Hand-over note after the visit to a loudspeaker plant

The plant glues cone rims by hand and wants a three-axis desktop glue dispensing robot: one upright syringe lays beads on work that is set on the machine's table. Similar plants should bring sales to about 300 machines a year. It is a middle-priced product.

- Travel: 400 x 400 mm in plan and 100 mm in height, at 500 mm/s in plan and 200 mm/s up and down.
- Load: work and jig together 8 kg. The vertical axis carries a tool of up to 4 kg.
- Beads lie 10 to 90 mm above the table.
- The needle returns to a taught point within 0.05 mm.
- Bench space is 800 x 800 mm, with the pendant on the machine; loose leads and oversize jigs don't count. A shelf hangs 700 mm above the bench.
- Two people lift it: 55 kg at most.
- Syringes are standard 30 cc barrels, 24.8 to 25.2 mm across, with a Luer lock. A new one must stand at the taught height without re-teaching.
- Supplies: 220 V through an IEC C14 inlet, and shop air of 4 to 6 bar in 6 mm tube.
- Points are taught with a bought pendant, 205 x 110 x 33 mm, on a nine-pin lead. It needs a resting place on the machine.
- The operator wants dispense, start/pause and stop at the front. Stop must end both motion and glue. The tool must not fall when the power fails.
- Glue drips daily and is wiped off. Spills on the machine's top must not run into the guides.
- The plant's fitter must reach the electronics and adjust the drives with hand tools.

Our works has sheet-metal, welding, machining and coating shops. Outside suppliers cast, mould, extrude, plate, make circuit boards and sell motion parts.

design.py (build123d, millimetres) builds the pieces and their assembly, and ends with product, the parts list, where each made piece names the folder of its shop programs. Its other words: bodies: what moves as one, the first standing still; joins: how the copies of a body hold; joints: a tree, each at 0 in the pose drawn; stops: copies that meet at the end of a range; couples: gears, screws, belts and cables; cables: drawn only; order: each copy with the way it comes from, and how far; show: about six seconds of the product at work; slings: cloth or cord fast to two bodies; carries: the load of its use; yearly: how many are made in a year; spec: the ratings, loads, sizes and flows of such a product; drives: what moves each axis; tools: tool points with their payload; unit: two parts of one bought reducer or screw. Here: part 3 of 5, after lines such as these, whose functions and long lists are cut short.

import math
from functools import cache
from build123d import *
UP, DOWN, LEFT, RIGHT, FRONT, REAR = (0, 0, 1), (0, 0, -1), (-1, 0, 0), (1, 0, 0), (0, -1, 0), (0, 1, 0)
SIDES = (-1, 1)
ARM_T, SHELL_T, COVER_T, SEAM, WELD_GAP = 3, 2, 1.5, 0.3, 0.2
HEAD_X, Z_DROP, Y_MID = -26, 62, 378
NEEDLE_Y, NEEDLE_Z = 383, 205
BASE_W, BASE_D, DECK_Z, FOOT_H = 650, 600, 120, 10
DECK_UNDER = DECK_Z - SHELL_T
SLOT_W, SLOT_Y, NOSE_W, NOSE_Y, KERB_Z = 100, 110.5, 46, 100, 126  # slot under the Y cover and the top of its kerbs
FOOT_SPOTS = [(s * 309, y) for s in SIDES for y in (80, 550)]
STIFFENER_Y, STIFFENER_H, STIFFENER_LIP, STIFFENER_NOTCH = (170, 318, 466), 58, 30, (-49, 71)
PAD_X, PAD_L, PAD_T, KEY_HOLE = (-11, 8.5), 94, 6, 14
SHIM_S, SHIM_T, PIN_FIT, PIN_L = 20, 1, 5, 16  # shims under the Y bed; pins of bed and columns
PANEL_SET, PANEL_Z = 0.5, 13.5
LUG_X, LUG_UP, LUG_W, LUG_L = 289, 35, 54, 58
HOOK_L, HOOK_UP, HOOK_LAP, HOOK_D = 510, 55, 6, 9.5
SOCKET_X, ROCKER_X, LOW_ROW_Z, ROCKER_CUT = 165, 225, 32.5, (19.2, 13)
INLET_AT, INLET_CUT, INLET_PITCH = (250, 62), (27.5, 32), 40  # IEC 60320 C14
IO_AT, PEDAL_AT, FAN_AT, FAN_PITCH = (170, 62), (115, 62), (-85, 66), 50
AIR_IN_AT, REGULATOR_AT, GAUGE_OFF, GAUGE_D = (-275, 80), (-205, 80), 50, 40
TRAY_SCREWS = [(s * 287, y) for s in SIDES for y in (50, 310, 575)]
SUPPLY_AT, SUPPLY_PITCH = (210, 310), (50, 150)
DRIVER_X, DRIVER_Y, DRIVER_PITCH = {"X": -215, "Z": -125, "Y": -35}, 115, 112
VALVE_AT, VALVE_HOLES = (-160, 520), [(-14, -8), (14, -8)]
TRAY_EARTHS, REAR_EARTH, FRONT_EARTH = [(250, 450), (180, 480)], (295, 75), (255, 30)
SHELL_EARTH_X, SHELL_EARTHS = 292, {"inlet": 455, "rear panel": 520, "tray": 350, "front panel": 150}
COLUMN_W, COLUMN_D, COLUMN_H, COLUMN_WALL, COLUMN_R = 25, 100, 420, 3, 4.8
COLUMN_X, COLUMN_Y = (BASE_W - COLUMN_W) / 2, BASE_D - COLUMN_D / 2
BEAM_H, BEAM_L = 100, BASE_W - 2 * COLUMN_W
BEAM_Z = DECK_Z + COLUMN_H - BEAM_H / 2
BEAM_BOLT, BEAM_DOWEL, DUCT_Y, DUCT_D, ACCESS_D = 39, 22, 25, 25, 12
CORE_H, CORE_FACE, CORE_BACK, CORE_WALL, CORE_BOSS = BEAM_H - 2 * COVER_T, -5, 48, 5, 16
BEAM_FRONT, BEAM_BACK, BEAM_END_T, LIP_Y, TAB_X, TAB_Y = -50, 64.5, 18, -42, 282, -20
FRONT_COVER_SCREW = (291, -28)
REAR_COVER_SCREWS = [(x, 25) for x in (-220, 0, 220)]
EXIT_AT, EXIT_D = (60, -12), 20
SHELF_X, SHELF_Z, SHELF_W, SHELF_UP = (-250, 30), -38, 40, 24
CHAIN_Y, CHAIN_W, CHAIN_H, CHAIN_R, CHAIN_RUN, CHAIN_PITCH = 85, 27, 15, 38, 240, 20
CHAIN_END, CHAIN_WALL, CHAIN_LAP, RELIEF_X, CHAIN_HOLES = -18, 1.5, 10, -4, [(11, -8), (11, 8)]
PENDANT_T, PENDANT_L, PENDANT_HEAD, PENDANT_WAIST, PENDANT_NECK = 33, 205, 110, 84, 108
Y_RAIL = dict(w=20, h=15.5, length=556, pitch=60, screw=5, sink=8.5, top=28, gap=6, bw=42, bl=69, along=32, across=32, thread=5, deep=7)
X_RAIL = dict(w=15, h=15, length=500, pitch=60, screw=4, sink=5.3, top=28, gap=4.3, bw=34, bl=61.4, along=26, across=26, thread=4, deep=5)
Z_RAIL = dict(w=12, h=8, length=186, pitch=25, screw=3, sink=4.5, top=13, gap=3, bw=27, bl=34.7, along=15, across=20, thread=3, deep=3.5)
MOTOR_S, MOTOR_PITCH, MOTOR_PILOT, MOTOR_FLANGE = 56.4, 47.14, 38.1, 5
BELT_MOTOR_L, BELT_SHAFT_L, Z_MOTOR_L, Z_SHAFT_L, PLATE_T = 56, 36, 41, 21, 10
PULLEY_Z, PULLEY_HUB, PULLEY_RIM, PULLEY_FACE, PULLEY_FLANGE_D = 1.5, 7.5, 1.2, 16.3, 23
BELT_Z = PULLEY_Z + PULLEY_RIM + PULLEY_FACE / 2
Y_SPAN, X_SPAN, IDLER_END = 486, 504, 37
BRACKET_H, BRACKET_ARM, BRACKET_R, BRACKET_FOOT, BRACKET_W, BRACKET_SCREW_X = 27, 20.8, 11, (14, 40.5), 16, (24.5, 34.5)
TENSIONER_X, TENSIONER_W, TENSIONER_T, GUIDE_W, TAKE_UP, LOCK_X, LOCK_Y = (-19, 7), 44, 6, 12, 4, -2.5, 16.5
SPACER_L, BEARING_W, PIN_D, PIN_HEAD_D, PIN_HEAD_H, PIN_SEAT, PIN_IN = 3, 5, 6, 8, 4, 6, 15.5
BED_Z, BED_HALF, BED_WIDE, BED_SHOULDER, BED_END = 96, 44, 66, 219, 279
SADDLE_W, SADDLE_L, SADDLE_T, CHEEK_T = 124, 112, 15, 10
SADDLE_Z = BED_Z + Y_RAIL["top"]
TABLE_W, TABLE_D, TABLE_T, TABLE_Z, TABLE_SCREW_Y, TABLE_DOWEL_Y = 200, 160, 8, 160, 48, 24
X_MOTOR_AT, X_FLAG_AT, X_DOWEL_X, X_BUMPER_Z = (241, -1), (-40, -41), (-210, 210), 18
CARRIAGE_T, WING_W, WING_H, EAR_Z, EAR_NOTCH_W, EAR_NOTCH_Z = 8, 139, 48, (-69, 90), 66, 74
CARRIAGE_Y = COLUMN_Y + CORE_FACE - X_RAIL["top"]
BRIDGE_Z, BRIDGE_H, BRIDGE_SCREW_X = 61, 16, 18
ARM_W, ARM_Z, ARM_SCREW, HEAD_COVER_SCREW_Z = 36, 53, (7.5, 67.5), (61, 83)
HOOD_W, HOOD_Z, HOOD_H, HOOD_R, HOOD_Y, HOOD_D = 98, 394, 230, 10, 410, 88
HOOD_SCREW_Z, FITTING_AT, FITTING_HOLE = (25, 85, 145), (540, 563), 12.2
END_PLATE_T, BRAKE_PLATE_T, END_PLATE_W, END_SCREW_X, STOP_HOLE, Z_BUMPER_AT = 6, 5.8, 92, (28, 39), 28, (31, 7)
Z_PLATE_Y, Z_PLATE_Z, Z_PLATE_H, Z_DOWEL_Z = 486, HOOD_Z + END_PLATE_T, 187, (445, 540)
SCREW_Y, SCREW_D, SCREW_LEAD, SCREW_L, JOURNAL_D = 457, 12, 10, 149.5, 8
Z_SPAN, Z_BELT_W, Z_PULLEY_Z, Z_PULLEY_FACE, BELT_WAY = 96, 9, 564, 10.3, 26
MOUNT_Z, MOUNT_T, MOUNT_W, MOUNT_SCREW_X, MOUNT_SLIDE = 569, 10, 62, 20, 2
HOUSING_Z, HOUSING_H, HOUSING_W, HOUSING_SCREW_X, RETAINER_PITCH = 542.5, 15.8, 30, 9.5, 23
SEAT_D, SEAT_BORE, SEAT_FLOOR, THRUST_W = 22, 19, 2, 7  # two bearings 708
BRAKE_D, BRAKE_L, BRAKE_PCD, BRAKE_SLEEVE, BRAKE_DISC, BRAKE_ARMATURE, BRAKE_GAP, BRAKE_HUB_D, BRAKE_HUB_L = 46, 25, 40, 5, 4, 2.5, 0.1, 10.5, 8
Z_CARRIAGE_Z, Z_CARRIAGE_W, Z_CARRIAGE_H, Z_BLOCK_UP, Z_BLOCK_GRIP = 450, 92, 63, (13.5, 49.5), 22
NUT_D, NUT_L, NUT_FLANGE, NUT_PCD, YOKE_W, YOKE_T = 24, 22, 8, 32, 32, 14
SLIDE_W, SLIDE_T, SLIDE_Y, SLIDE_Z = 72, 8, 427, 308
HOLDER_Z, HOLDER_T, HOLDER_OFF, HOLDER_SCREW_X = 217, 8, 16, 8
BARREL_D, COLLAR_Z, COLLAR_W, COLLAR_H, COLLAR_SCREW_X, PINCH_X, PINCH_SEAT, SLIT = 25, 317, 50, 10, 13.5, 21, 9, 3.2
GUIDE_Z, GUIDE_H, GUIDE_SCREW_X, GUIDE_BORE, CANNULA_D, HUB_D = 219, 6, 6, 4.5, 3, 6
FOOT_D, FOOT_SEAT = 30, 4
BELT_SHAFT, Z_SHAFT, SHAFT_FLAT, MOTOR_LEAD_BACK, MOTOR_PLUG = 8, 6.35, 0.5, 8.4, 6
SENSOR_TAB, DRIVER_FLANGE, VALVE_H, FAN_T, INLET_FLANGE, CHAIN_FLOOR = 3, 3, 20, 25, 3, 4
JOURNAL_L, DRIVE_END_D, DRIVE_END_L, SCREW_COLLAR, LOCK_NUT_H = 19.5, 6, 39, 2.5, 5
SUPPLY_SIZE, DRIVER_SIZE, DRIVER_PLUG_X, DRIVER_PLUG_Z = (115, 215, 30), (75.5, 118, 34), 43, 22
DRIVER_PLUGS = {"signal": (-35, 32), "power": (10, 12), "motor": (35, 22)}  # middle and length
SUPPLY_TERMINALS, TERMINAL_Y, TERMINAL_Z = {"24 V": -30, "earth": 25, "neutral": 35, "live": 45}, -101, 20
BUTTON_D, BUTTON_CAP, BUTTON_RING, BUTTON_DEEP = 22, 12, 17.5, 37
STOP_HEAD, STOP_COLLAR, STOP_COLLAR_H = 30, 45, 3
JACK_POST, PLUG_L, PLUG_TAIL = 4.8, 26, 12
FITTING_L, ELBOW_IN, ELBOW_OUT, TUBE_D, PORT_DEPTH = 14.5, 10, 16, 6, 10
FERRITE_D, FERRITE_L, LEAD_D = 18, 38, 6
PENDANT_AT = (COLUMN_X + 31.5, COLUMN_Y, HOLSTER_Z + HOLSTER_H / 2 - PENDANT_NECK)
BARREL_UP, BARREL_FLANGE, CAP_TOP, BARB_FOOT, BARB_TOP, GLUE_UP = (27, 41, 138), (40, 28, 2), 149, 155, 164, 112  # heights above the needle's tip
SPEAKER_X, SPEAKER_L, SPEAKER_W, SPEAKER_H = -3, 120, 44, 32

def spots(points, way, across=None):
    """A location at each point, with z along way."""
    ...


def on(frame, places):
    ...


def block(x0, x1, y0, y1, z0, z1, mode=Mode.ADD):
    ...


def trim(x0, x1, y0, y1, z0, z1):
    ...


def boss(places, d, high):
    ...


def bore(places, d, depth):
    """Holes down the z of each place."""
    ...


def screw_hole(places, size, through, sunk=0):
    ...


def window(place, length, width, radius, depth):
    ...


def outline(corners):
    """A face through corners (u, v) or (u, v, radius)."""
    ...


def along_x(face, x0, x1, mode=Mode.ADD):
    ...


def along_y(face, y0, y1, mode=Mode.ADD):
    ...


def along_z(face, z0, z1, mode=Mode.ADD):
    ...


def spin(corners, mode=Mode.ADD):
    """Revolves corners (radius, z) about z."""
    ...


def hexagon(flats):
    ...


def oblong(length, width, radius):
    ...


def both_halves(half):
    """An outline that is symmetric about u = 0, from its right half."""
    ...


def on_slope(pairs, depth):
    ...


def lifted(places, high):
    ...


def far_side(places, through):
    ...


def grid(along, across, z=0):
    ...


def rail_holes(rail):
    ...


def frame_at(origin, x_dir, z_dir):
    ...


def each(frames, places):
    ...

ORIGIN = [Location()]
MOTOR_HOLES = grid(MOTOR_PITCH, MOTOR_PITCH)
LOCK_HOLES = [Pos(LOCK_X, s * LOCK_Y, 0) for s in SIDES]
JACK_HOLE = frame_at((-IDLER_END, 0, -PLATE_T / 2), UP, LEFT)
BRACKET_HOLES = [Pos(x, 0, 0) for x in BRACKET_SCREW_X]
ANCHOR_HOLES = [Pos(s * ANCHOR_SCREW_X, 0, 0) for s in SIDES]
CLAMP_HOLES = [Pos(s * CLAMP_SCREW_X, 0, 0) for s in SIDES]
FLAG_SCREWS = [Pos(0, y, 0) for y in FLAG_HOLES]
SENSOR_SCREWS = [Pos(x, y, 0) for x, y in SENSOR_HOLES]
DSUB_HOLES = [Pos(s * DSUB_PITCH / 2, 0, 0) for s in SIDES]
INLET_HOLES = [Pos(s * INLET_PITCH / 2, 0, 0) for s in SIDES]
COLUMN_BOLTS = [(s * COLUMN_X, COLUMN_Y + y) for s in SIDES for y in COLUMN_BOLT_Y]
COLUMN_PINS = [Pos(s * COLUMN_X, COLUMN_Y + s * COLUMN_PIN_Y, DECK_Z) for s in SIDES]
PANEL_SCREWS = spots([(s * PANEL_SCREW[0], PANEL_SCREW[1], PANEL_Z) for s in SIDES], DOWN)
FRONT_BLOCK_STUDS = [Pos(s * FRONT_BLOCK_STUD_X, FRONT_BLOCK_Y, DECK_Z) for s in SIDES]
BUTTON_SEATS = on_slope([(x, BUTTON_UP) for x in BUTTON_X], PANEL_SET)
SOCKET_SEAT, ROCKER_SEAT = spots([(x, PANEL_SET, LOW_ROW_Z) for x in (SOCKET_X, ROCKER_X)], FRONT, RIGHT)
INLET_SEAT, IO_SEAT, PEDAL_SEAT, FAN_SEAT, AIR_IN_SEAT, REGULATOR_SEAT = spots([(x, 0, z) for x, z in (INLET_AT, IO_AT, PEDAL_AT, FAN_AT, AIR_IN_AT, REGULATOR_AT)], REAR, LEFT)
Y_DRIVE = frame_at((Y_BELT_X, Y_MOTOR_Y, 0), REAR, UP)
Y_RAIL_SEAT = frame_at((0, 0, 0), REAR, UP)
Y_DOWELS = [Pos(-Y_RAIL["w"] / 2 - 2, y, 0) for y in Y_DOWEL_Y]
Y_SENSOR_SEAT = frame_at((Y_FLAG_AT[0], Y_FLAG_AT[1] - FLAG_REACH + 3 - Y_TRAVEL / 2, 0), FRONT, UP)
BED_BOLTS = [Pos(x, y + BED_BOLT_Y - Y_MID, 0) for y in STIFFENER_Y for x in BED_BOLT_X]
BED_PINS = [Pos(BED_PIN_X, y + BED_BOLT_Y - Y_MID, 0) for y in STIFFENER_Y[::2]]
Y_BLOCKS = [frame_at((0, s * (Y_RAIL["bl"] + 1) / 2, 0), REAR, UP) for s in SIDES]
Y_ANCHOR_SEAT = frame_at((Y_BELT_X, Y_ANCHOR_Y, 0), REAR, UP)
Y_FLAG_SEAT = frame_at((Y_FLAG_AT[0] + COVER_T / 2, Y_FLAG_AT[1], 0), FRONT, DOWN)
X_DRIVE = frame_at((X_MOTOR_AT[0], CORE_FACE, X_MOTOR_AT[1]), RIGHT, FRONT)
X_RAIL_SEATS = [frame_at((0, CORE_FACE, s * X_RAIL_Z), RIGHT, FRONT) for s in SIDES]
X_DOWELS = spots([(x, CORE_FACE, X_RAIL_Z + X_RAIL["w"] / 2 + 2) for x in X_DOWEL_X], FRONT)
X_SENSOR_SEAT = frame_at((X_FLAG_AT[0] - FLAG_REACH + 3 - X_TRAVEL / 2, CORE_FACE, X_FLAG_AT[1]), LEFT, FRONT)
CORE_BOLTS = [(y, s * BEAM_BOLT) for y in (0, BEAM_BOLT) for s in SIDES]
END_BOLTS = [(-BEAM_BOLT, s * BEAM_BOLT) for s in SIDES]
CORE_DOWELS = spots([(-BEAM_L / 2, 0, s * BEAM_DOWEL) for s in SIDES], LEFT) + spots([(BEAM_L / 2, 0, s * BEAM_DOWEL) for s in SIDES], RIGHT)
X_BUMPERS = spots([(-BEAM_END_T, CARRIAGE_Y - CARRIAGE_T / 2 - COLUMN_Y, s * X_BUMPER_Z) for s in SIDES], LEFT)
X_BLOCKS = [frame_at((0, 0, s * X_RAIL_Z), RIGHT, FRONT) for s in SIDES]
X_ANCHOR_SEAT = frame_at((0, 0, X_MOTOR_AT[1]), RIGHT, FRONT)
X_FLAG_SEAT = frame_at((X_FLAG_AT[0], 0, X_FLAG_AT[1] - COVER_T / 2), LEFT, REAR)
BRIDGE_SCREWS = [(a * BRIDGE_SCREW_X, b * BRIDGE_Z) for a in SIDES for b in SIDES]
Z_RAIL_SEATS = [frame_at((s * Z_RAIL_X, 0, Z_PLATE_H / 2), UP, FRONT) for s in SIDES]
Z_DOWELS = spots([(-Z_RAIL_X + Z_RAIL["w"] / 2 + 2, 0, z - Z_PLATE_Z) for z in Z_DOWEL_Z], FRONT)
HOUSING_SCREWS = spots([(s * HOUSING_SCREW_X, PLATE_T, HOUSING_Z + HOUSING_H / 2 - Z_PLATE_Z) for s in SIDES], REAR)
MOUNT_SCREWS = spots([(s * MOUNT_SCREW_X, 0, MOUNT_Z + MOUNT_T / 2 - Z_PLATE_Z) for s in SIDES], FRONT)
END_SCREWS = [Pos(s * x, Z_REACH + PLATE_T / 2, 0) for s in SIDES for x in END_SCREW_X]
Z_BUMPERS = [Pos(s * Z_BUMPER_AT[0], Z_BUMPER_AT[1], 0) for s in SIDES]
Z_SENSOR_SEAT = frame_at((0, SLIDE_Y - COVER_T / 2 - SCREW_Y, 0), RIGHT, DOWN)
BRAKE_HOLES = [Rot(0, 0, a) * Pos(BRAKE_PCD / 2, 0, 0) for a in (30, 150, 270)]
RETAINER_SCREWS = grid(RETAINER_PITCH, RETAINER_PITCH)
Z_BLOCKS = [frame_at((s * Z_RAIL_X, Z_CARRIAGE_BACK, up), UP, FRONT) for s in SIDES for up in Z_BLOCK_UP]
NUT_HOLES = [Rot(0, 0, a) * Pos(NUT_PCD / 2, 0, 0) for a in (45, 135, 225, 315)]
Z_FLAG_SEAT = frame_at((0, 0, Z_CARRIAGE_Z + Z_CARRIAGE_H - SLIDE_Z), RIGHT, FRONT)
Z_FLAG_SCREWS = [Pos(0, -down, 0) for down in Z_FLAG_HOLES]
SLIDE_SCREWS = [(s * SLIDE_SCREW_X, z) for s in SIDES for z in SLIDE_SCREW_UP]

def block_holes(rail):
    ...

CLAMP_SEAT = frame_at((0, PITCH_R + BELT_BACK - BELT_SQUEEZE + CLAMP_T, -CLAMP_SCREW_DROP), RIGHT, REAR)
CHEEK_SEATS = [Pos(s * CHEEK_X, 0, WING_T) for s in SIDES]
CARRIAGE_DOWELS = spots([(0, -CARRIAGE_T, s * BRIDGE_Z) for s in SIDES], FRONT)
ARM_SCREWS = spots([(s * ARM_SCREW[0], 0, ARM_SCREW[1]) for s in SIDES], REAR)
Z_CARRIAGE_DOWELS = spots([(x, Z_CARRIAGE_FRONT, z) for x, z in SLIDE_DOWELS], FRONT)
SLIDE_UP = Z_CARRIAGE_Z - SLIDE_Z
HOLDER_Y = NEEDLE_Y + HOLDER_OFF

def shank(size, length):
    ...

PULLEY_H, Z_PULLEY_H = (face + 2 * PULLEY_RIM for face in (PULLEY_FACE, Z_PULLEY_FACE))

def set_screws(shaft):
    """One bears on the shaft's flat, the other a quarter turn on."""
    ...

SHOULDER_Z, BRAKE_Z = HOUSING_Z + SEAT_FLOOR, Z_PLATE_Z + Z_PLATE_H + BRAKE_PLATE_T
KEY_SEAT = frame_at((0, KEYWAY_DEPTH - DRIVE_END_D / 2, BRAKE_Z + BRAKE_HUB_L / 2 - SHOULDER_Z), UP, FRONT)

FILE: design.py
def make_stop_body():
    """Its yellow collar shows all round the red head."""
    r = STOP_COLLAR / 2
    with BuildPart() as body:
        spin([(0, -30), (8.5, -30), (8.5, -16), (9.5, -16), (9.5, 0), (r, 0), (r, STOP_COLLAR_H, 1), (8, STOP_COLLAR_H), (8, -0.5), (0, -0.5)])
        for x in (-4.75, 0, 4.75):
            block(x - 0.25, x + 0.25, -1.4, 1.4, -BUTTON_DEEP, -30)
    return body.part


def make_stop_head():
    """Its stem is pressed into the body's seat."""
    r = STOP_HEAD / 2
    with BuildPart() as head:
        spin([(0, -0.5), (8, -0.5), (8, 9), (r, 12), (r, 18, 3), (0, 20)])
    return head.part


def make_rocker_housing():
    length, width = ROCKER_CUT
    with BuildPart() as housing:
        along_z(oblong(21, 15, 1), 0, 2)
        along_z(oblong(length - 0.3, width - 0.3, 0.2), -12.5, 0)
        along_y(both_halves([(length / 2 - 0.15, -COVER_T), (length / 2 + 0.5, -COVER_T - 0.6), (length / 2 - 0.15, -8)]), -3, 3)
        window(Pos(0, 0, 2), length - 2.4, width - 1.8, 0.5, 3)
        for x in (-7, 0, 7):
            block(x - 0.4, x + 0.4, -2.4, 2.4, -20, -12.5)
    return housing.part


def make_rocker():
    half = ROCKER_CUT[0] / 2 - 1.3
    with BuildPart() as rocker:
        along_y(outline([(-half, -1), (half, -1), (half, 2.4), (0, 2.4, 12), (-half, 5, 0.5)]), -5.5, 5.5)
    return rocker.part


def d_shell(grow=0):
    return both_halves([(7.4 + grow, -4 - grow, 2), (8.8 + grow, 4 + grow, 2)])


def make_dsub_socket():
    """Nine-pin D shell; its flange lies behind the panel, on z = 0."""
    with BuildPart() as socket:
        along_z(oblong(31, 12.5, 1), -3, 0)
        along_z(d_shell(), -8, 6)
        boss([Pos((k - 4) * 1.37, 1.4 * (-1) ** k, -12) for k in range(9)], 1.4, 4)
        bore([Pos((k - 4) * 1.37, 1.4 * (-1) ** k, 6) for k in range(9)], 1.2, 4)
        bore(DSUB_HOLES, 3, 3)
    return socket.part


def make_jack_post():
    with BuildPart() as post:
        along_z(hexagon(4.75), 0, JACK_POST)
        spin(shank(3, 5) + [(1.5, 0), (0, 0)])
        bore([Pos(0, 0, JACK_POST)], 3, 4)
    return post.part


def make_dsub_plug():
    """A moulded hood with two thumb screws; it seats on the jack posts, at z = 0."""
    with BuildPart() as plug:
        along_y(both_halves([(16.5, 0, 1), (16.5, 14, 2), (9, 17, 3), (7, PLUG_L, 2)]), -8, 8)
        fillet(plug.faces().filter_by(Axis.Y).edges().filter_by(lambda e: e.center().Z > -1), 0.8)
        along_z(d_shell(0.5), -JACK_POST + 0.3, 0)
        along_z(d_shell(0.05), -JACK_POST, 0, Mode.SUBTRACT)
        spin([(0, PLUG_L), (5.5, PLUG_L), (4, PLUG_L + PLUG_TAIL), (0, PLUG_L + PLUG_TAIL)])
        for up in (3, 6, 9):
            spin([(3.6, PLUG_L + up), (6, PLUG_L + up), (6, PLUG_L + up + 1), (3.6, PLUG_L + up + 1)], Mode.SUBTRACT)
        boss(lifted(DSUB_HOLES, 13), 6, 14)
        boss(lifted(DSUB_HOLES, -3.2), 3, 3.2)
    return plug.part


def make_pedal_socket():
    with BuildPart() as socket:
        spin([(0, -10), (6, -10), (6, 0), (7.5, 0), (7.5, 1.5), (6, 1.5), (6, 6), (4.8, 6), (4.8, -2), (0, -2)])
        boss([Pos(s * 2, 0, -15) for s in SIDES], 1.2, 18)
    return socket.part


INLET_TABS = {"live": (-7, -4), "neutral": (7, -4), "earth": (0, -10)}

def make_mains_inlet():
    """IEC 60320 C14 with a fuse drawer."""
    with BuildPart() as inlet:
        along_z(both_halves([(15, -18, 3), (26, 0, 6), (15, 18, 3)]), 0, INLET_FLANGE)
        along_z(oblong(INLET_CUT[0] - 0.4, INLET_CUT[1] - 0.4, 2), -24, 0)
        along_z(both_halves([(7.5, -14), (12.25, -9), (12.25, 2.3, 1)]), -13, INLET_FLANGE, Mode.SUBTRACT)
        window(Pos(0, 9.5, INLET_FLANGE), 23, 9, 0.5, 0.8)
        for x, y in INLET_TABS.values():
            block(x - 1, x + 1, y - 2, y + 2, -13, 0)
            block(x - 0.4, x + 0.4, y - 2.4, y + 2.4, -32, -24)
        screw_hole(lifted(INLET_HOLES, INLET_FLANGE), 3, INLET_FLANGE)
    return inlet.part


def make_fan():
    with BuildPart() as fan:
        along_z(oblong(60, 60, 4), -FAN_T, 0)
        bore(ORIGIN, 57, FAN_T)
        boss([Pos(0, 0, 2 - FAN_T)], 26, FAN_T - 2)
        block(-29, 29, -1.5, 1.5, -2, 0)
        block(-1.5, 1.5, -29, 29, -2, 0)
        for k in range(7):
            with Locations(Rot(0, 0, k * 360 / 7) * Pos(18.5, 0, -13) * Rot(40, 0, 0)):
                Box(15, 1, 19)
        screw_hole(grid(FAN_PITCH, FAN_PITCH), 4, FAN_T)
    return fan.part


def make_power_supply():
    w, length, high = SUPPLY_SIZE
    with BuildPart() as supply:
        block(-w / 2, w / 2, 14 - length / 2, length / 2, 0, high)
        block(-w / 2, w / 2, -length / 2, 0, 0, 8)
        block(-50, 50, -length / 2, 0, 0, TERMINAL_Z)
        for x in range(-40, 50, 10):
            block(x - 0.6, x + 0.6, -length / 2, 0, 0, TERMINAL_Z + 4)
        for y in range(-70, 20, 8):
            window(Pos(0, y, high), 80, 3, 1, 1)
        bore([Pos(0, 65, high)], 56, 1)
        boss([Pos(0, 65, high - 1)], 24, 1)
        bore(far_side(grid(*SUPPLY_PITCH), 0), 4, 5.5)
    return supply.part


def make_stepper_driver():
    w, length, high = DRIVER_SIZE
    with BuildPart() as driver:
        block(-w / 2, w / 2, -length / 2 - 2, length / 2 + 2, 0, DRIVER_FLANGE)
        block(-w / 2, w / 2, 7.5 - length / 2, length / 2 - 7.5, 0, high)
        for x in range(-35, -12, 5):
            trim(x, x + 3, -length / 2, length / 2, 6, high)
        screw_hole([Pos(0, s * DRIVER_PITCH / 2, DRIVER_FLANGE) for s in SIDES], 4, DRIVER_FLANGE)
    return driver.part


def make_driver_plugs():
    edge = DRIVER_SIZE[0] / 2
    with BuildPart() as plugs:
        block(edge, edge + 2, -51, 46, 8, 16)
        for y, length in DRIVER_PLUGS.values():
            block(edge, 2 * DRIVER_PLUG_X - edge, y - length / 2, y + length / 2, 8, DRIVER_PLUG_Z)
            bore(spots([(2 * DRIVER_PLUG_X - edge, y - length / 2 + 3.5 + 5 * k, 16) for k in range(length // 5)], RIGHT), 3, 2)
    return plugs.part


# ---------------------------------------------------------------- air and glue

def make_air_fitting():
    """A bulkhead elbow in one piece, with a sealed push-in port at each end. Its collar lies behind the wall, on z = 0; the inner tube comes from +x."""
    mouth, top = frame_at((ELBOW_OUT, 0, -ELBOW_IN), UP, RIGHT), COVER_T + FITTING_L
    with BuildPart() as fitting:
        along_z(hexagon(14), -4, 0)
        spin([(0, -ELBOW_IN - 5), (5, -ELBOW_IN - 5, 2), (5, -4), (6, -4), (6, top - 4.5), (4.2, top), (0, top)])
        boss([mouth * Pos(0, 0, -ELBOW_OUT)], 9.4, ELBOW_OUT)
        bore([Pos(0, 0, top)], 4, top + ELBOW_IN + 2)
        bore([mouth], 4, ELBOW_OUT)
        bore([Pos(0, 0, top), mouth], TUBE_D, PORT_DEPTH)
    return fitting.part


REGULATOR_IN, REGULATOR_OUT = frame_at((32, 0, -ELBOW_IN), UP, RIGHT), frame_at((0, 0, -52), RIGHT, DOWN)
VALVE_IN, VALVE_OUT, VALVE_LEAD = Pos(-8, 0, VALVE_H + 14), frame_at((-32, 0, 12), UP, LEFT), (32, 0, 24)


def push_in(mouths, length):
    boss(lifted(mouths, -length), 12, length)
    bore(mouths, TUBE_D, 8)


def make_regulator():
    """Its shoulder lies behind the panel, on z = 0; the gauge looks out beside the knob."""
    gauge = Pos(-GAUGE_OFF, 0, 0)
    with BuildPart() as regulator:
        along_z(oblong(40, 40, 5), -40, 0)
        spin([(0, 0), (10, 0), (10, 10), (8.4, 10), (8.4, 30, 2), (0, 30)])
        boss([gauge * Pos(0, 0, -18)], GAUGE_D, 24)
        bore([gauge * Pos(0, 0, 6)], GAUGE_D - 4, 1)
        block(-GAUGE_OFF - 6, 0, -6, 6, -30, -18)
        push_in([REGULATOR_IN, REGULATOR_OUT], 12)
        bore([REGULATOR_IN], 4, 34)
        bore([REGULATOR_OUT], 4, 52 - ELBOW_IN)
    return regulator.part


def make_valve():
    with BuildPart() as valve:
        block(-20, 20, -13, 13, 0, VALVE_H)
        block(20, 48, -11, 11, 2, VALVE_LEAD[2])
        boss([Pos(8, 3, VALVE_H)], 9, 12)  # ejector and silencer
        push_in([VALVE_IN], 14)
        push_in([VALVE_OUT], 12)
        bore([VALVE_IN], 4, VALVE_H + 4)
        bore([VALVE_OUT], 4, 26)
        screw_hole([Pos(x, y, VALVE_H) for x, y in VALVE_HOLES], 3, VALVE_H)
    return valve.part


BARREL_BORE = BARREL_D / 2 - 1.2


def make_barrel():
    """30 cc, with a Luer lock; its origin is the needle's tip."""
    (luer, low, top), (length, width, thick) = BARREL_UP, BARREL_FLANGE
    with BuildPart() as barrel:
        along_z(oblong(length, width, width / 2 - 0.1), top, top + thick)
        spin([(0, luer - 1), (1.97, luer - 1), (2.2, luer + 6.5), (4, luer + 6.5), (4, luer), (5, luer), (5, luer + 8), (BARREL_D / 2, low, 2), (BARREL_D / 2, top), (0, top)])
        spin([(0, luer - 1), (1.1, luer - 1), (1.1, luer + 8), (BARREL_BORE, low + 1), (BARREL_BORE, top + thick), (0, top + thick)], Mode.SUBTRACT)
    return barrel.part


def make_needle():
    luer, hub, r = BARREL_UP[0], GUIDE_Z + GUIDE_H - NEEDLE_Z, HUB_D / 2
    with BuildPart() as needle:
        spin([(0.6, 0), (0.9, 0), (CANNULA_D / 2, 8), (CANNULA_D / 2, hub - r + CANNULA_D / 2), (r, hub), (r, luer + 4), (4, luer + 4), (4, luer + 6), (2.19, luer + 6), (1.97, luer - 1), (0.6, luer - 3)])
    return needle.part


def make_glue():
    luer, low, _ = BARREL_UP
    with BuildPart() as glue:
        spin([(0, luer + 8), (1.1, luer + 8), (BARREL_BORE, low + 1), (BARREL_BORE, GLUE_UP), (0, GLUE_UP - 4)])
    return glue.part


def make_piston():
    r = BARREL_BORE
    with BuildPart() as piston:
        spin([(0, GLUE_UP - 4), (r, GLUE_UP), (r - 0.4, GLUE_UP + 6), (r, GLUE_UP + 12), (r - 1, GLUE_UP + 12), (r - 1.4, GLUE_UP + 1), (0, GLUE_UP - 3)])
    return piston.part


O_RING_UP = BARREL_UP[2] - 3


def make_adapter_cap():
    """Its hooks turn under the barrel's flange; the 6 x 4 hose is pushed over its two barbs."""
    top, (length, _, thick) = BARREL_UP[2], BARREL_FLANGE
    plug, root, stem, crest = BARREL_BORE - 0.15, BARREL_BORE - 1.6, 2.3, 2.6
    with BuildPart() as cap:
        along_y(both_halves([(0, top + thick), (length / 2 + 0.3, top + thick), (length / 2 + 0.3, top), (17, top), (17, top - 5, 1), (25, top - 5, 2), (25, top + 6, 3), (8, CAP_TOP, 3)]), -7, 7)
        spin([(0, top - 7), (plug - 0.6, top - 7), (plug, top - 6), (plug, O_RING_UP - 1.4), (root, O_RING_UP - 1.4), (root, O_RING_UP + 1.4), (plug, O_RING_UP + 1.4), (plug, top + thick),
              (13, top + thick), (13, top + 7, 2), (4.5, CAP_TOP + 1), (4.5, BARB_FOOT), (stem, BARB_FOOT), (stem, BARB_TOP - 7), (crest, BARB_TOP - 7),
              (stem, BARB_TOP - 3.5), (crest, BARB_TOP - 3.5), (2, BARB_TOP), (0, BARB_TOP)])
        bore([Pos(0, 0, BARB_TOP)], 3.5, BARB_TOP)
    return cap.part


def make_o_ring():
    with BuildPart() as ring:
        Torus(BARREL_BORE - 0.6, 1)
    return ring.part


# ---------------------------------------------------------------- pendant and work piece

def pendant_edge(inset=0):
    waist, head = PENDANT_WAIST / 2 - inset, PENDANT_HEAD / 2 - inset
    return both_halves([(waist, inset, 10), (waist, PENDANT_NECK + inset), (head, PENDANT_NECK + inset, 6), (head, PENDANT_L - inset, 10)])


PENDANT_SOCKET = Rot(0, 0, 90) * Rot(180, 0, 0)


@cache
def pendant_body():
    """Keys and display look along +x; the head's shoulders hang in the holster."""
    t = PENDANT_T / 2
    with BuildPart() as body:
        along_x(pendant_edge(), -t, t)
        fillet(body.faces().filter_by(Axis.X).edges(), 4)
        window(frame_at((t, 0, 165), REAR, RIGHT), 78, 46, 2, 1)
        extrude(PENDANT_SOCKET * d_shell(0.6), amount=JACK_POST, dir=UP, mode=Mode.SUBTRACT)
        bore(on(PENDANT_SOCKET, DSUB_HOLES), 3, 4)
    return body.part


@cache
def pendant_band():
    """What the middle frame takes: a bead along the seam and a grip on each side."""
    t = PENDANT_T / 2
    with BuildPart() as band:
        block(-0.9, 0.9, -PENDANT_HEAD, PENDANT_HEAD, 6, PENDANT_L + 1)
        for s in SIDES:
            block(-t, t, s * 34, s * PENDANT_HEAD, 19, 124)
        along_x(pendant_edge(2), 2 - t, t - 2, Mode.SUBTRACT)
    return band.part


def make_pendant_case():
    body, band = pendant_body(), pendant_band()
    with BuildPart() as case:
        add(body)
        add(band, mode=Mode.SUBTRACT)
    return case.part


def make_pendant_grip():
    body, band = pendant_body(), pendant_band()
    with BuildPart() as grip:
        add(body)
        add(band, mode=Mode.INTERSECT)
    return grip.part


def make_pendant_keys():
    t = PENDANT_T / 2
    with BuildPart() as keys:
        along_x(Pos(0, 71.5) * oblong(65, 96, 2), t, t + 0.4)
        along_x(Sketch([Pos(y, z) * oblong(10, 9, 2) for y in range(-25, 26, 12) for z in range(32, 115, 13)]), t, t + 1.4)
    return keys.part


def make_pendant_display():
    with BuildPart() as display:
        along_x(Pos(0, 165) * oblong(78, 46, 2), PENDANT_T / 2 - 1, PENDANT_T / 2)
    return display.part


def make_ferrite():
    r, half = FERRITE_D / 2, FERRITE_L / 2
    with BuildPart() as ferrite:
        spin([(LEAD_D / 2, -half), (5, -half), (5.5, 4 - half), (r, 4 - half, 2), (r, half - 4, 2), (5.5, half - 4), (5, half), (LEAD_D / 2, half)])
    return ferrite.part


def ovals(sections, mode=Mode.ADD):
    loft([Plane.XY.offset(z) * Face(Wire(Edge.make_ellipse(length / 2, width / 2))) for length, width, z in sections], ruled=True, mode=mode)


def make_speaker_frame():
    """An oval loudspeaker, magnet down, whose rim is to be glued."""
    rim, half, front = SPEAKER_H - 5, SPEAKER_L / 2, -SPEAKER_W / 2
    with BuildPart() as frame:
        ovals([(34, 26, 12), (SPEAKER_L - 16, SPEAKER_W - 10, rim - 8), (SPEAKER_L - 6, SPEAKER_W - 4, rim - 2)])
        along_z(oblong(SPEAKER_L + 2, SPEAKER_W, 20), rim - 2, rim)
        ovals([(30, 22, 13), (SPEAKER_L - 19, SPEAKER_W - 13, rim - 7.5), (SPEAKER_L - 9, SPEAKER_W - 7, rim)], Mode.SUBTRACT)
        for s in SIDES:
            along_z(Pos(s * 34, 0) * oblong(20, 12, 4), 0, rim - 6, Mode.SUBTRACT)
            block(s * (half - 3), s * (half + 18), front, 0, rim - 1, rim)
            along_y(Pos(s * (half + 9), rim - 7.5) * oblong(18, 15, 1), front, front + 1)
            bore(spots([(s * (half + 9), front + 1, rim - 7.5)], REAR), 9, 1)
        spin([(0, 0), (11.5, 0, 2), (11.5, 12.5), (0, 12.5)])
        block(22, 39, front, front + 1.2, 14, rim - 1)  # terminal card
    return frame.part


def make_speaker_cone():
    rim = SPEAKER_H - 5
    with BuildPart() as cone:
        along_z(oblong(SPEAKER_L, SPEAKER_W - 3, 19), rim, SPEAKER_H)
        ovals([(20, 16, 15), (SPEAKER_L - 16, SPEAKER_W - 12, rim)])
        ovals([(18, 14, 16), (SPEAKER_L - 18, SPEAKER_W - 14, rim + 0.5), (SPEAKER_L - 12, SPEAKER_W - 12, SPEAKER_H)], Mode.SUBTRACT)
    return cone.part


# ---------------------------------------------------------------- where each piece stands, in the order of assembly

AT, BODIES, JOINS = {}, {"frame": []}, []


def fit(body, name, places):
    """Stands copies of a piece on a body, and gives their names."""
    places = places if isinstance(places, list) else [places]
    names = [f"{name}-{len(AT.get(name, [])) + k + 1}" for k in range(len(places))]
    AT.setdefault(name, []).extend(places)
    BODIES.setdefault(body, []).extend(names)
    return names


def join(names, other, how):
    JOINS.extend([name, other, how] for name in names)
    return names


def xyz(vector):
    return [round(v, 4) + 0 for v in Vector(vector)]


def way_of(place, local=UP, length=1):
    return xyz((place * Pos(*local)).position * length - place.position * length)


def put(names, way, travel=100):
    return [{"put": names, "from": xyz(way), "travel": travel}]


def thread_in(names, *moves):
    return [{"put": names, "path": [xyz(move) for move in moves]}]


def start(names):
    return [{"put": names}]


def aside(group, *steps):
    return [{"group": group, "steps": [step for some in steps for step in some]}]


def drive_in(body, name, places, travel=40, sense=1, into=None, how="press"):
    """Copies that each come in along their own axis."""
    names, ways = fit(body, name, places), [tuple(way_of(place, UP, sense)) for place in places]
    join(names if into else [], into, how)
    return [step for way in dict.fromkeys(ways) for step in put([n for n, w in zip(names, ways) if w == way], way, travel)]


def cap(body, size, places):
    return drive_in(body, f"Cap screw {size}", places)


def button(body, size, places):
    return drive_in(body, f"Button screw {size}", places)


def low(body, size, places):
    return drive_in(body, f"Low screw {size}", places)


TRAY, BACK, BEAM = Pos(0, 0, FOOT_H), Pos(0, BASE_D, 0), Pos(0, COLUMN_Y, BEAM_Z)
COLUMNS = [Pos(s * COLUMN_X, COLUMN_Y, DECK_Z) * Rot(0, 0, 90 - 90 * s) for s in SIDES]
BEAM_ENDS = [BEAM * Rot(0, 90 - 90 * s, 0) * Pos(BEAM_L / 2, 0, 0) for s in SIDES]
BED, SADDLE, TABLE = Pos(0, Y_MID, BED_Z), Pos(0, NEEDLE_Y, SADDLE_Z), Pos(0, NEEDLE_Y, TABLE_Z)
CHEEKS = on(SADDLE, CHEEK_SEATS)
CARRIAGE, Z_PLATE, HOOD = Pos(HEAD_X, CARRIAGE_Y, BEAM_Z), Pos(HEAD_X, Z_PLATE_Y, Z_PLATE_Z), Pos(HEAD_X, HOOD_Y, HOOD_Z)
STOP_PLATE, Z_CARRIAGE, HOUSING, SHOULDER, BRAKE_PLATE, BRAKE = (Pos(HEAD_X, SCREW_Y, z) for z in (Z_PLATE_Z, Z_CARRIAGE_Z, HOUSING_Z, SHOULDER_Z, Z_PLATE_Z + Z_PLATE_H, BRAKE_Z))
MOUNT, Z_DRIVE = Pos(HEAD_X, SCREW_Y + Z_SPAN, MOUNT_Z), frame_at((HEAD_X, SCREW_Y + Z_SPAN, Z_PULLEY_Z), REAR, UP)
Z_MOTOR = MOUNT * frame_at((0, 0, MOUNT_T), REAR, DOWN)
SLIDE, LEDGE, HOLDER = Pos(HEAD_X, SLIDE_Y, SLIDE_Z), Pos(HEAD_X, HOLDER_Y + HOLDER_T, SLIDE_Z), Pos(HEAD_X, HOLDER_Y, HOLDER_Z)
NEEDLE, COLLAR, GUIDE = (Pos(HEAD_X, NEEDLE_Y, z) for z in (NEEDLE_Z, COLLAR_Z, GUIDE_Z))
SHELF = BEAM * Pos(0, BEAM_BACK, SHELF_Z)
CHAIN_FOOT, CHAIN_HEAD = BEAM * Pos(0, CHAIN_Y, SHELF_Z), BEAM * Pos(HEAD_X, CHAIN_Y, ARM_Z) * Rot(180, 0, 0)
HOOD_FITTING = frame_at((HEAD_X - HOOD_W / 2 + COVER_T, *FITTING_AT), REAR, LEFT)
AIR_IN = BACK * AIR_IN_SEAT * Pos(0, 0, -SHELL_T) * Rot(0, 0, 180)
PENDANT, SPEAKER, VALVE = Pos(*PENDANT_AT), TABLE * Pos(SPEAKER_X, 0, 0), TRAY * Pos(*VALVE_AT)
DRIVERS = {axis: TRAY * Pos(x, DRIVER_Y) * Rot(0, 0, 180) for axis, x in DRIVER_X.items()}
PLUGS = [SOCKET_SEAT * Pos(0, 0, JACK_POST), PENDANT * PENDANT_SOCKET]
FERRITES = [frame_at((231, -97, FERRITE_D / 2), UP, (28, -30, 0)), Pos(*PENDANT_AT[:2], 212)]
LEAD_PLUGS = {"X home": frame_at((-222, 564.5, 457), UP, LEFT), "Z home": frame_at((HEAD_X + 42, 462, 604), RIGHT, FRONT), "brake": frame_at((HEAD_X + 34.5, 535, 601), RIGHT, FRONT)}
SLOPE_OUT, SLOPE_UP = Vector(way_of(BUTTON_SEATS[0])), Vector(way_of(BUTTON_SEATS[0], REAR))
SHELL = "Base shell-1"
SUPPLY_EARTH, TRAY_EARTH = (TRAY * Pos(x, y) * Rot(0, 0, turn) for (x, y), turn in zip(TRAY_EARTHS, (90, 90)))
SHELL_EARTH = {name: Pos(SHELL_EARTH_X, y, FOOT_H + SHELL_T) * Rot(0, 0, 90) for name, y in SHELL_EARTHS.items()}
REAR_PANEL_EARTH = frame_at((REAR_EARTH[0], BASE_D - SHELL_T, REAR_EARTH[1]), DOWN, FRONT)
FRONT_PANEL_EARTH = frame_at((FRONT_EARTH[0], PANEL_SET + COVER_T, FRONT_EARTH[1]), RIGHT, REAR)
EYE_T = 0.8


def earth_eye(place):
    """One ring terminal to a stud, under a serrated nut."""
    return put(fit("frame", "Ring terminal", place), way_of(place), 14) + drive_in("frame", "Flange nut", [place * Pos(0, 0, EYE_T)], 14)


def earth_stud(place, sheet, wall):
    return drive_in("frame", "Earth stud", [place * Pos(0, 0, -wall)], sense=-1, into=sheet) + earth_eye(place)


def base_frame():
    steps = start(fit("frame", "Base shell", Location()))
    for s in SIDES:
        steps += thread_in(join(fit("frame", "Panel lug", on_slope([(s * LUG_X, LUG_UP)], SHELL_T)), SHELL, "weld"), (0, 700, 0))
    for k, screw in enumerate(PANEL_SCREWS):
        ledge = join(fit("frame", "Panel ledge", Pos(0, 0, PANEL_Z + COVER_T + SHELL_T / 2) * Rot(0, 90 - 90 * SIDES[k], 0)), SHELL, "weld")
        steps += aside(f"ledge {k + 1}", start(ledge), drive_in("frame", "Clinch nut M4", far_side([screw], COVER_T + SHELL_T), into=ledge[0])) + put([f"@ledge {k + 1}"], REAR, 700)
    for y in STIFFENER_Y:
        steps += put(join(fit("frame", "Deck stiffener", Pos(0, y, DECK_UNDER)), SHELL, "weld"), REAR, 500)
    steps += put(join(fit("frame", "Column pad", [column * Pos(0, 0, -SHELL_T) for column in COLUMNS]), SHELL, "weld"), REAR, 120)
    steps += put(join(fit("frame", "Kerb", [Pos(s * (SLOT_W - SHELL_T) / 2, 0, DECK_Z) for s in SIDES]), SHELL, "weld"), UP, 20)
    for name, holes in (("Clinch nut M6", FOOT_SPOTS), ("Clinch nut M4", TRAY_SCREWS)):
        for x, y in holes:
            steps += thread_in(join(fit("frame", name, Pos(x, y, FOOT_H + SHELL_T)), SHELL, "press"), (0, 0, 5), (-x / 5, 0, 0), (0, 0, -40))
    steps += drive_in("frame", "Deck stud", lifted(FRONT_BLOCK_STUDS, -SHELL_T), 140, sense=-1, into=SHELL)
    return steps + [step for place in SHELL_EARTH.values() for step in earth_stud(place, SHELL, SHELL_T)]


def feet():
    places = spots([(x, y, FOOT_H) for x, y in FOOT_SPOTS], DOWN)
    return drive_in("frame", "Rubber foot", places) + button("frame", "M6x12", lifted(places, FOOT_SEAT))


def pulley(body, name, place, shaft, way):
    return put(fit(body, name, place), way, 50) + drive_in(body, "Set screw M4x4", on(place, set_screws(shaft)))


def belt_drive(axis, carriage, drive, span, anchor, tensioner_way):
    """Motor, idler and belt of X or Y, with the anchor that the carriage will be screwed to."""
    motor, idler, outboard = drive * Pos(0, 0, -PLATE_T), drive * Pos(-span, 0, 0), drive * Pos(0, 0, BRACKET_ARM)
    rotor, wheel, out, across = f"{axis} rotor", f"{axis} idler", Vector(way_of(drive)), Vector(way_of(drive, REAR))
    first, second = lifted([idler], SPACER_L) + lifted([idler], 2 * SPACER_L + BEARING_W)
    steps = aside(f"{axis} motor", start(fit("frame", "Belt motor stator", motor) + fit(rotor, "Belt motor rotor", motor)),
                  pulley(rotor, "Pulley", drive * Pos(0, 0, PULLEY_Z), BELT_SHAFT, out))
    steps += put([f"@{axis} motor"], -out) + drive_in("frame", "Cap screw M5x12", on(motor, far_side(MOTOR_HOLES, MOTOR_FLANGE)), 80)
    steps += thread_in(fit("frame", "Tensioner", idler), out * -12, tensioner_way) + put(fit("frame", "Idler spacer", idler), out)
    toothed = fit(wheel, "Idler", idler * Pos(0, 0, PULLEY_Z))

    def bearing(place, way):
        return put(fit("frame", "Idler bearing inner", place) + join(fit(wheel, "Idler bearing outer", place), toothed[0], "press"), way, 20)

    steps += aside(wheel, start(toothed), bearing(first, -out), put(fit("frame", "Idler spacer", first * Pos(0, 0, BEARING_W)), out, 20), bearing(second, out))
    steps += put([f"@{wheel}"], out) + put(fit("frame", "Idler pin", idler), out)  # with thread locker, as are the set screws
    steps += drive_in("frame", "Lock screw", on(idler, far_side(LOCK_HOLES, PLATE_T + TENSIONER_T)), 70)
    steps += [{"put": fit("frame", f"{axis} belt", drive * Pos(0, 0, BELT_Z)), "in_place": "threaded"}]  # the jack screw draws it to 120 N a strand, the drive's peak force
    bracket = fit("frame", "Pulley bracket", drive)
    steps += aside(f"{axis} bracket", start(bracket), put(fit(rotor, "Shaft bearing inner", outboard) + join(fit("frame", "Shaft bearing outer", outboard), bracket[0], "press"), -out, 30))
    steps += put([f"@{axis} bracket"], out) + cap("frame", "M4x30", on(drive, lifted(BRACKET_HOLES, BRACKET_H - 4.5)))
    clamp = anchor * CLAMP_SEAT
    steps += put(fit(carriage, "Belt anchor", anchor), out) + put(fit(carriage, "Belt clamp", clamp), across)
    return steps + drive_in(carriage, "Countersunk screw M3x12", on(clamp, CLAMP_HOLES))


def guide(axis, body, carriage, rail, seat_at, blocks, size):
    """A rail is screwed down against its dowels; its blocks then slide on from the end."""
    steps = put(fit(body, f"{axis} rail", seat_at), way_of(seat_at)) + cap(body, size, on(seat_at, lifted(rail_holes(rail), rail["h"] - rail["sink"])))
    return steps + thread_in(fit(carriage, f"{axis} guide block", blocks), way_of(seat_at, RIGHT, rail["length"] * 0.8))


def sensor(body, place):
    return put(fit(body, "Home sensor", place), way_of(place)) + cap(body, "M3x8", on(place, lifted(SENSOR_SCREWS, SENSOR_TAB)))


def flag(body, place):
    return put(fit(body, "Home flag", place), way_of(place)) + button(body, "M3x6", on(place, lifted(FLAG_SCREWS, COVER_T)))


def bumpers(body, places):
    studs = far_side(places, 0)
    return put(fit(body, "Bumper", studs) + fit(body, "Bumper stud", studs), way_of(places[0]), 20)


def y_module():
    steps = start(fit("frame", "Y bed", BED)) + belt_drive("Y", "table", BED * Y_DRIVE, Y_SPAN, SADDLE * Y_ANCHOR_SEAT, (0, 0, -20))
    steps += drive_in("frame", "Jack bolt", [BED * Y_DRIVE * Pos(-Y_SPAN, 0, 0) * JACK_HOLE])
    steps += drive_in("frame", "Dowel 4x12", on(BED, lifted(Y_DOWELS, -8)), into="Y bed-1")
    steps += guide("Y", "frame", "table", Y_RAIL, BED * Y_RAIL_SEAT, on(SADDLE, Y_BLOCKS), "M5x16") + sensor("frame", BED * Y_SENSOR_SEAT)
    steps += aside("saddle", start(fit("table", "Saddle", SADDLE)), flag("table", SADDLE * Y_FLAG_SEAT)) + put(["@saddle"], UP)
    steps += cap("table", "M5x20", on(SADDLE, lifted(each(Y_BLOCKS, block_holes(Y_RAIL)), SADDLE_T)))
    steps += cap("table", "M4x25", on(SADDLE * Y_ANCHOR_SEAT, lifted(ANCHOR_HOLES, SADDLE_T)))
    shims = put(fit("frame", "Bed shim", on(BED, lifted(BED_BOLTS, -PLATE_T - SHIM_T))), REAR, 500)  # peeled until the bed reads level with the deck at the columns
    steps = shims + aside("Y module", steps) + thread_in(["@Y module"], (0, 55, 0), (0, 0, 12), (0, 600, 0))
    front, rear = on(BED, far_side(BED_PINS, 0))
    steps += drive_in("frame", "Dowel 5x16", [front], sense=-1, into="Y bed-1") + drive_in("frame", "Diamond pin", [rear * Rot(0, 0, 90)], sense=-1, into="Y bed-1")
    return steps + drive_in("frame", "Cap screw M6x12", on(BED, far_side(BED_BOLTS, PLATE_T + SHIM_T + SHELL_T)), 100)


def column(k):
    """A round pin in the left foot and a diamond pin in the right locate the gantry; the leads leave the left column through a grommet."""
    post = COLUMNS[k]
    tube, foot = fit("frame", "Column", post), fit("frame", "Column foot", post)
    steps = start(tube) + put(join(foot, tube[0], "weld"), DOWN) + put(join(fit("frame", "Column cap", post * Pos(0, 0, COLUMN_H)), tube[0], "weld"), UP)
    steps += drive_in("frame", ("Dowel 5x16", "Diamond pin")[k], far_side([COLUMN_PINS[k]], -PIN_L / 2), into=foot[0])
    if not k:
        steps += drive_in("frame", "Duct grommet", spots([(-BEAM_L / 2, COLUMN_Y + DUCT_Y, BEAM_Z)], RIGHT), into=tube[0], how="snap")
    return aside(f"column {k + 1}", steps) + put([f"@column {k + 1}"], (SIDES[k], 0, 0), 40)


def chain_bracket(body, place, sheet, wall, turn):
    """The chain's end is screwed down from inside; a rubber block, squeezed between its sides, takes the pull off the leads."""
    holes = [place * Pos(x, y) for x, y in CHAIN_HOLES]
    steps = drive_in(body, "Clinch nut M3", far_side(holes, wall), 20, into=sheet)
    bracket = join(fit(body, "Chain bracket", place), "Cable chain-1", "snap")
    steps += put(bracket, way_of(place), 20) + drive_in(body, "Countersunk screw M3x8", lifted(holes, CHAIN_FLOOR), 20)
    return steps + drive_in(body, "Strain relief", [place * Pos(RELIEF_X, 0, 0) * Rot(0, 0, turn)], 20, into=bracket[0], how="clamp")

def gantry():
    """Built flat on the bench: the columns go onto the beam's dowels, and the whole is lowered onto its pins."""
    steps = start(fit("frame", "Beam core", BEAM)) + belt_drive("X", "head", BEAM * X_DRIVE, X_SPAN, CARRIAGE * X_ANCHOR_SEAT, (-80, 0, 0))
    steps += drive_in("frame", "Dowel 4x12", on(BEAM, lifted(X_DOWELS, -8)), into="Beam core-1")
    for seat_at, carriage in zip(X_RAIL_SEATS, X_BLOCKS):
        steps += guide("X", "frame", "head", X_RAIL, BEAM * seat_at, CARRIAGE * carriage, "M4x16")
    steps += sensor("frame", BEAM * X_SENSOR_SEAT) + put(fit("frame", "Lead plug", LEAD_PLUGS["X home"]), LEFT)
    steps += aside("carriage", start(fit("head", "X carriage", CARRIAGE)), flag("head", CARRIAGE * X_FLAG_SEAT),
                   drive_in("head", "Dowel 5x25", on(CARRIAGE, lifted(CARRIAGE_DOWELS, -6)), into="X carriage-1")) + put(["@carriage"], FRONT)
    steps += cap("head", "M4x12", on(CARRIAGE, lifted(each(X_BLOCKS, block_holes(X_RAIL)), CARRIAGE_T)))
    steps += cap("head", "M4x16", on(CARRIAGE * X_ANCHOR_SEAT, lifted(ANCHOR_HOLES, CARRIAGE_T)))
    steps += drive_in("frame", "Dowel 4x12", on(BEAM, lifted(CORE_DOWELS, -9)), into="Beam core-1") + column(0) + column(1)
    for k, end in enumerate(BEAM_ENDS):
        steps += aside(f"beam end {k + 1}", start(fit("frame", "Beam end", end)), bumpers("frame", on(end, X_BUMPERS))) + put([f"@beam end {k + 1}"], FRONT)
        steps += cap("frame", "M6x16", on(end, spots([(COLUMN_WALL, y, z) for y, z in CORE_BOLTS + END_BOLTS], RIGHT)))
    steps += drive_in("frame", "Jack screw", [BEAM * X_DRIVE * Pos(-X_SPAN, 0, 0) * JACK_HOLE], 60)
    for k, post in enumerate(COLUMNS):
        holes = [(y, z) for y in (-BEAM_BOLT, 0, BEAM_BOLT) for z in (-BEAM_BOLT, BEAM_BOLT)] + [(0, X_MOTOR_AT[1])]
        steps += drive_in("frame", "Hole plug", on(post, spots([(COLUMN_W / 2, y, BEAM_Z - DECK_Z + z) for y, z in holes], RIGHT)), into=f"Column-{k + 1}", how="snap")
    steps = aside("gantry", steps) + put(["@gantry"], UP, 60)
    steps += drive_in("frame", "Cap screw M8x20", spots([(x, y, DECK_UNDER - PAD_T) for x, y in COLUMN_BOLTS], DOWN), 130)
    return steps + thread_in(join(fit("frame", "Cable bush", far_side(COLUMNS[:1], SHELL_T + PAD_T)), "Column foot-1", "press"), (0, 0, -38), (60, 0, 0), (0, 0, -120))


def beam_covers():
    steps = put(fit("frame", "Beam front cover", BEAM), FRONT)
    steps += low("frame", "M4x8", [BEAM * spots([(a * FRONT_COVER_SCREW[0], FRONT_COVER_SCREW[1], s * BEAM_H / 2)], (0, 0, s))[0] for a in SIDES for s in SIDES])
    steps += aside("rear cover", start(fit("frame", "Beam rear cover", BEAM)), put(join(fit("frame", "Chain shelf", SHELF), "Beam rear cover-1", "weld"), REAR),
                   chain_bracket("frame", CHAIN_FOOT, "Chain shelf-1", COVER_T, 0),
                   drive_in("frame", "Beam grommet", on(BEAM, spots([(EXIT_AT[0], BEAM_BACK, EXIT_AT[1])], REAR)), into="Beam rear cover-1", how="snap"))
    steps += put(["@rear cover"], REAR, 120) + put(fit("frame", "Beam under cover", BEAM * Pos(0, 0, -CORE_H / 2)), DOWN, 40)
    return steps + low("frame", "M4x8", [BEAM * spots([(x, y, s * BEAM_H / 2)], (0, 0, s))[0] for x, y in REAR_COVER_SCREWS for s in SIDES])


def z_screw():
    """Screw, nut, carriage, bearings and pulley, built as one."""
    retainer, nut = SHOULDER * Pos(0, 0, 2 * THRUST_W + SHELL_T), Z_CARRIAGE * frame_at((0, 0, YOKE_T), REAR, DOWN)
    housing = start(fit("head", "Screw housing", HOUSING))
    for place in (SHOULDER, SHOULDER * Pos(0, 0, THRUST_W)):  # back to back: the lock nut closes the gap that is ground into the pair, and so preloads it
        housing += put(fit("Z screw", "Screw bearing inner", place) + fit("head", "Screw bearing outer", place), UP, 20)
    housing += put(fit("head", "Bearing retainer", retainer), UP) + cap("head", "M3x8", on(retainer, RETAINER_SCREWS))
    steps = start(fit("slide", "Z carriage", Z_CARRIAGE)) + drive_in("slide", "Dowel 4x12", on(Z_CARRIAGE, lifted(Z_CARRIAGE_DOWELS, -6)), into="Z carriage-1")
    steps += put(fit("Z screw", "Ball screw", SHOULDER) + fit("slide", "Ball nut", nut), UP, 140) + button("slide", "M4x20", on(nut, far_side(NUT_HOLES, NUT_FLANGE)))
    steps += aside("housing", housing) + put(["@housing"], UP) + put(fit("Z screw", "Lock nut", SHOULDER * Pos(0, 0, 2 * THRUST_W)), UP)
    return steps + pulley("Z screw", "Z screw pulley", SHOULDER * frame_at((0, 0, JOURNAL_L + Z_PULLEY_H), RIGHT, DOWN), DRIVE_END_D, UP)


def z_module():
    steps = start(fit("head", "Z back plate", Z_PLATE)) + drive_in("head", "Dowel 4x10", on(Z_PLATE, lifted(Z_DOWELS, -7.5)), into="Z back plate-1")
    for k, seat_at in enumerate(Z_RAIL_SEATS):
        steps += guide("Z", "head", "slide", Z_RAIL, Z_PLATE * seat_at, on(Z_CARRIAGE, Z_BLOCKS[2 * k:2 * k + 2]), "M3x12")
    steps += aside("screw", z_screw()) + put(["@screw"], FRONT)
    steps += cap("slide", "M3x25", on(Z_CARRIAGE, lifted(each(Z_BLOCKS, block_holes(Z_RAIL)), Z_BLOCK_GRIP))) + cap("head", "M4x16", on(Z_PLATE, lifted(HOUSING_SCREWS, -4.5)))
    steps += aside("stop plate", start(fit("head", "Z stop plate", STOP_PLATE)), bumpers("head", on(STOP_PLATE, Z_BUMPERS))) + put(["@stop plate"], DOWN, 40)
    steps += drive_in("head", "Countersunk screw M4x16", on(STOP_PLATE, far_side(END_SCREWS, END_PLATE_T)))
    steps += put(fit("slide", "Z slide", SLIDE), FRONT) + cap("slide", "M5x16", on(SLIDE, spots([(x, 0, SLIDE_UP + z) for x, z in SLIDE_SCREWS], FRONT)))
    steps += put(fit("slide", "Z flag", SLIDE * Z_FLAG_SEAT), FRONT) + button("slide", "M3x6", on(SLIDE * Z_FLAG_SEAT, lifted(Z_FLAG_SCREWS, COVER_T)))
    bridges = [CARRIAGE * Pos(0, -CARRIAGE_T, s * BRIDGE_Z) for s in SIDES]
    steps = put(fit("head", "Bridge", bridges), FRONT) + aside("Z module", steps) + put(["@Z module"], FRONT, 150)
    return steps + cap("head", "M5x25", on(CARRIAGE, spots([(x, -5, z) for x, z in BRIDGE_SCREWS], REAR)))


def chain():
    steps = aside("arm", start(fit("head", "Chain arm", CARRIAGE)), chain_bracket("head", CHAIN_HEAD, "Chain arm-1", ARM_T, 180))
    steps += put(["@arm"], REAR, 140) + button("head", "M4x10", on(CARRIAGE, lifted(ARM_SCREWS, ARM_T)))
    return steps + thread_in(fit("frame", "Cable chain", CHAIN_FOOT * Pos(CHAIN_END, 0, CHAIN_H / 2)), (-15, 0, 0), (0, 60, 0))


def z_motor_and_brake():
    """The brake sits on the screw itself, so it holds the slide even if the belt breaks."""
    motor = start(fit("head", "Z motor stator", Z_MOTOR) + fit("Z rotor", "Z motor rotor", Z_MOTOR)) + pulley("Z rotor", "Z motor pulley", Z_DRIVE, Z_SHAFT, DOWN)
    motor += put(fit("head", "Z motor mount", MOUNT), DOWN, 40) + drive_in("head", "Cap screw M4x20", on(Z_MOTOR, far_side(MOTOR_HOLES, MOTOR_FLANGE)), 60)
    motor += drive_in("head", "Flange nut", on(MOUNT, far_side(MOTOR_HOLES, 0)))
    steps = aside("Z motor", motor) + put(["@Z motor"], UP) + cap("head", "M4x16", on(Z_PLATE, lifted(MOUNT_SCREWS, -4.5)))
    steps += [{"put": fit("head", "Z belt", Z_DRIVE * Pos(0, 0, Z_PULLEY_H / 2)), "in_place": "threaded"}]  # the motor is drawn back to 35 N a strand
    plate = start(fit("head", "Brake plate", BRAKE_PLATE)) + bumpers("head", on(BRAKE_PLATE, far_side(Z_BUMPERS, 0))) + sensor("head", BRAKE_PLATE * Z_SENSOR_SEAT)
    steps += aside("brake plate", plate) + put(["@brake plate"], UP, 60) + cap("head", "M4x16", on(BRAKE, END_SCREWS))
    steps += put(fit("Z screw", "Brake key", SHOULDER * KEY_SEAT), FRONT, 20)
    steps += put(fit("head", "Brake body", BRAKE) + fit("head", "Brake armature", BRAKE) + fit("Z screw", "Brake disc", BRAKE), UP, 40)
    steps += button("head", "M3x30", on(BRAKE, lifted(BRAKE_HOLES, BRAKE_L)))
    return steps + put(fit("head", "Lead plug", [LEAD_PLUGS["Z home"], LEAD_PLUGS["brake"]]), UP, 40)


def dsub(place, panel_t):
    return put(fit("frame", "D socket", place * Pos(0, 0, -panel_t)), way_of(place, DOWN)) + drive_in("frame", "Jack post", on(place, DSUB_HOLES))


def front_panel():
    steps = start(fit("frame", "Front panel", Location())) + drive_in("frame", "Weld stud", far_side([FRONT_PANEL_EARTH], 0), sense=-1, into="Front panel-1", how="weld")
    steps += drive_in("frame", "Panel hook", on_slope([(0, HOOK_UP)], PANEL_SET + COVER_T), sense=-1, into="Front panel-1", how="weld")
    for place, name in zip(BUTTON_SEATS, ("Green button", "Stop button", "Green button")):
        inside = place * Pos(0, 0, -0.5)
        barrel = fit("frame", name, place)
        if name == "Stop button":
            top = join(fit("frame", "Stop button head", place), barrel[0], "press")
        else:
            ring = join(fit("frame", f"{name} ring", inside), barrel[0], "press")
            top = ring + join(fit("frame", f"{name} cap", inside), ring[0], "press")
        steps += put(barrel + top, SLOPE_OUT, 60)
        steps += drive_in("frame", "Button nut", far_side([place], COVER_T), 50)
    steps += put(join(fit("frame", "Rocker housing", ROCKER_SEAT), "Front panel-1", "snap") + fit("frame", "Rocker", ROCKER_SEAT), FRONT) + dsub(SOCKET_SEAT, COVER_T)
    steps += earth_eye(FRONT_PANEL_EARTH * Pos(0, 0, EYE_T))
    # It goes on after the tray and the rear panel: its leads are long enough to be plugged while it lies before the machine
    return aside("front panel", steps) + thread_in(["@front panel"], SLOPE_UP * -(HOOK_LAP + 1), (0, -100, 0)) + low("frame", "M4x8", PANEL_SCREWS)
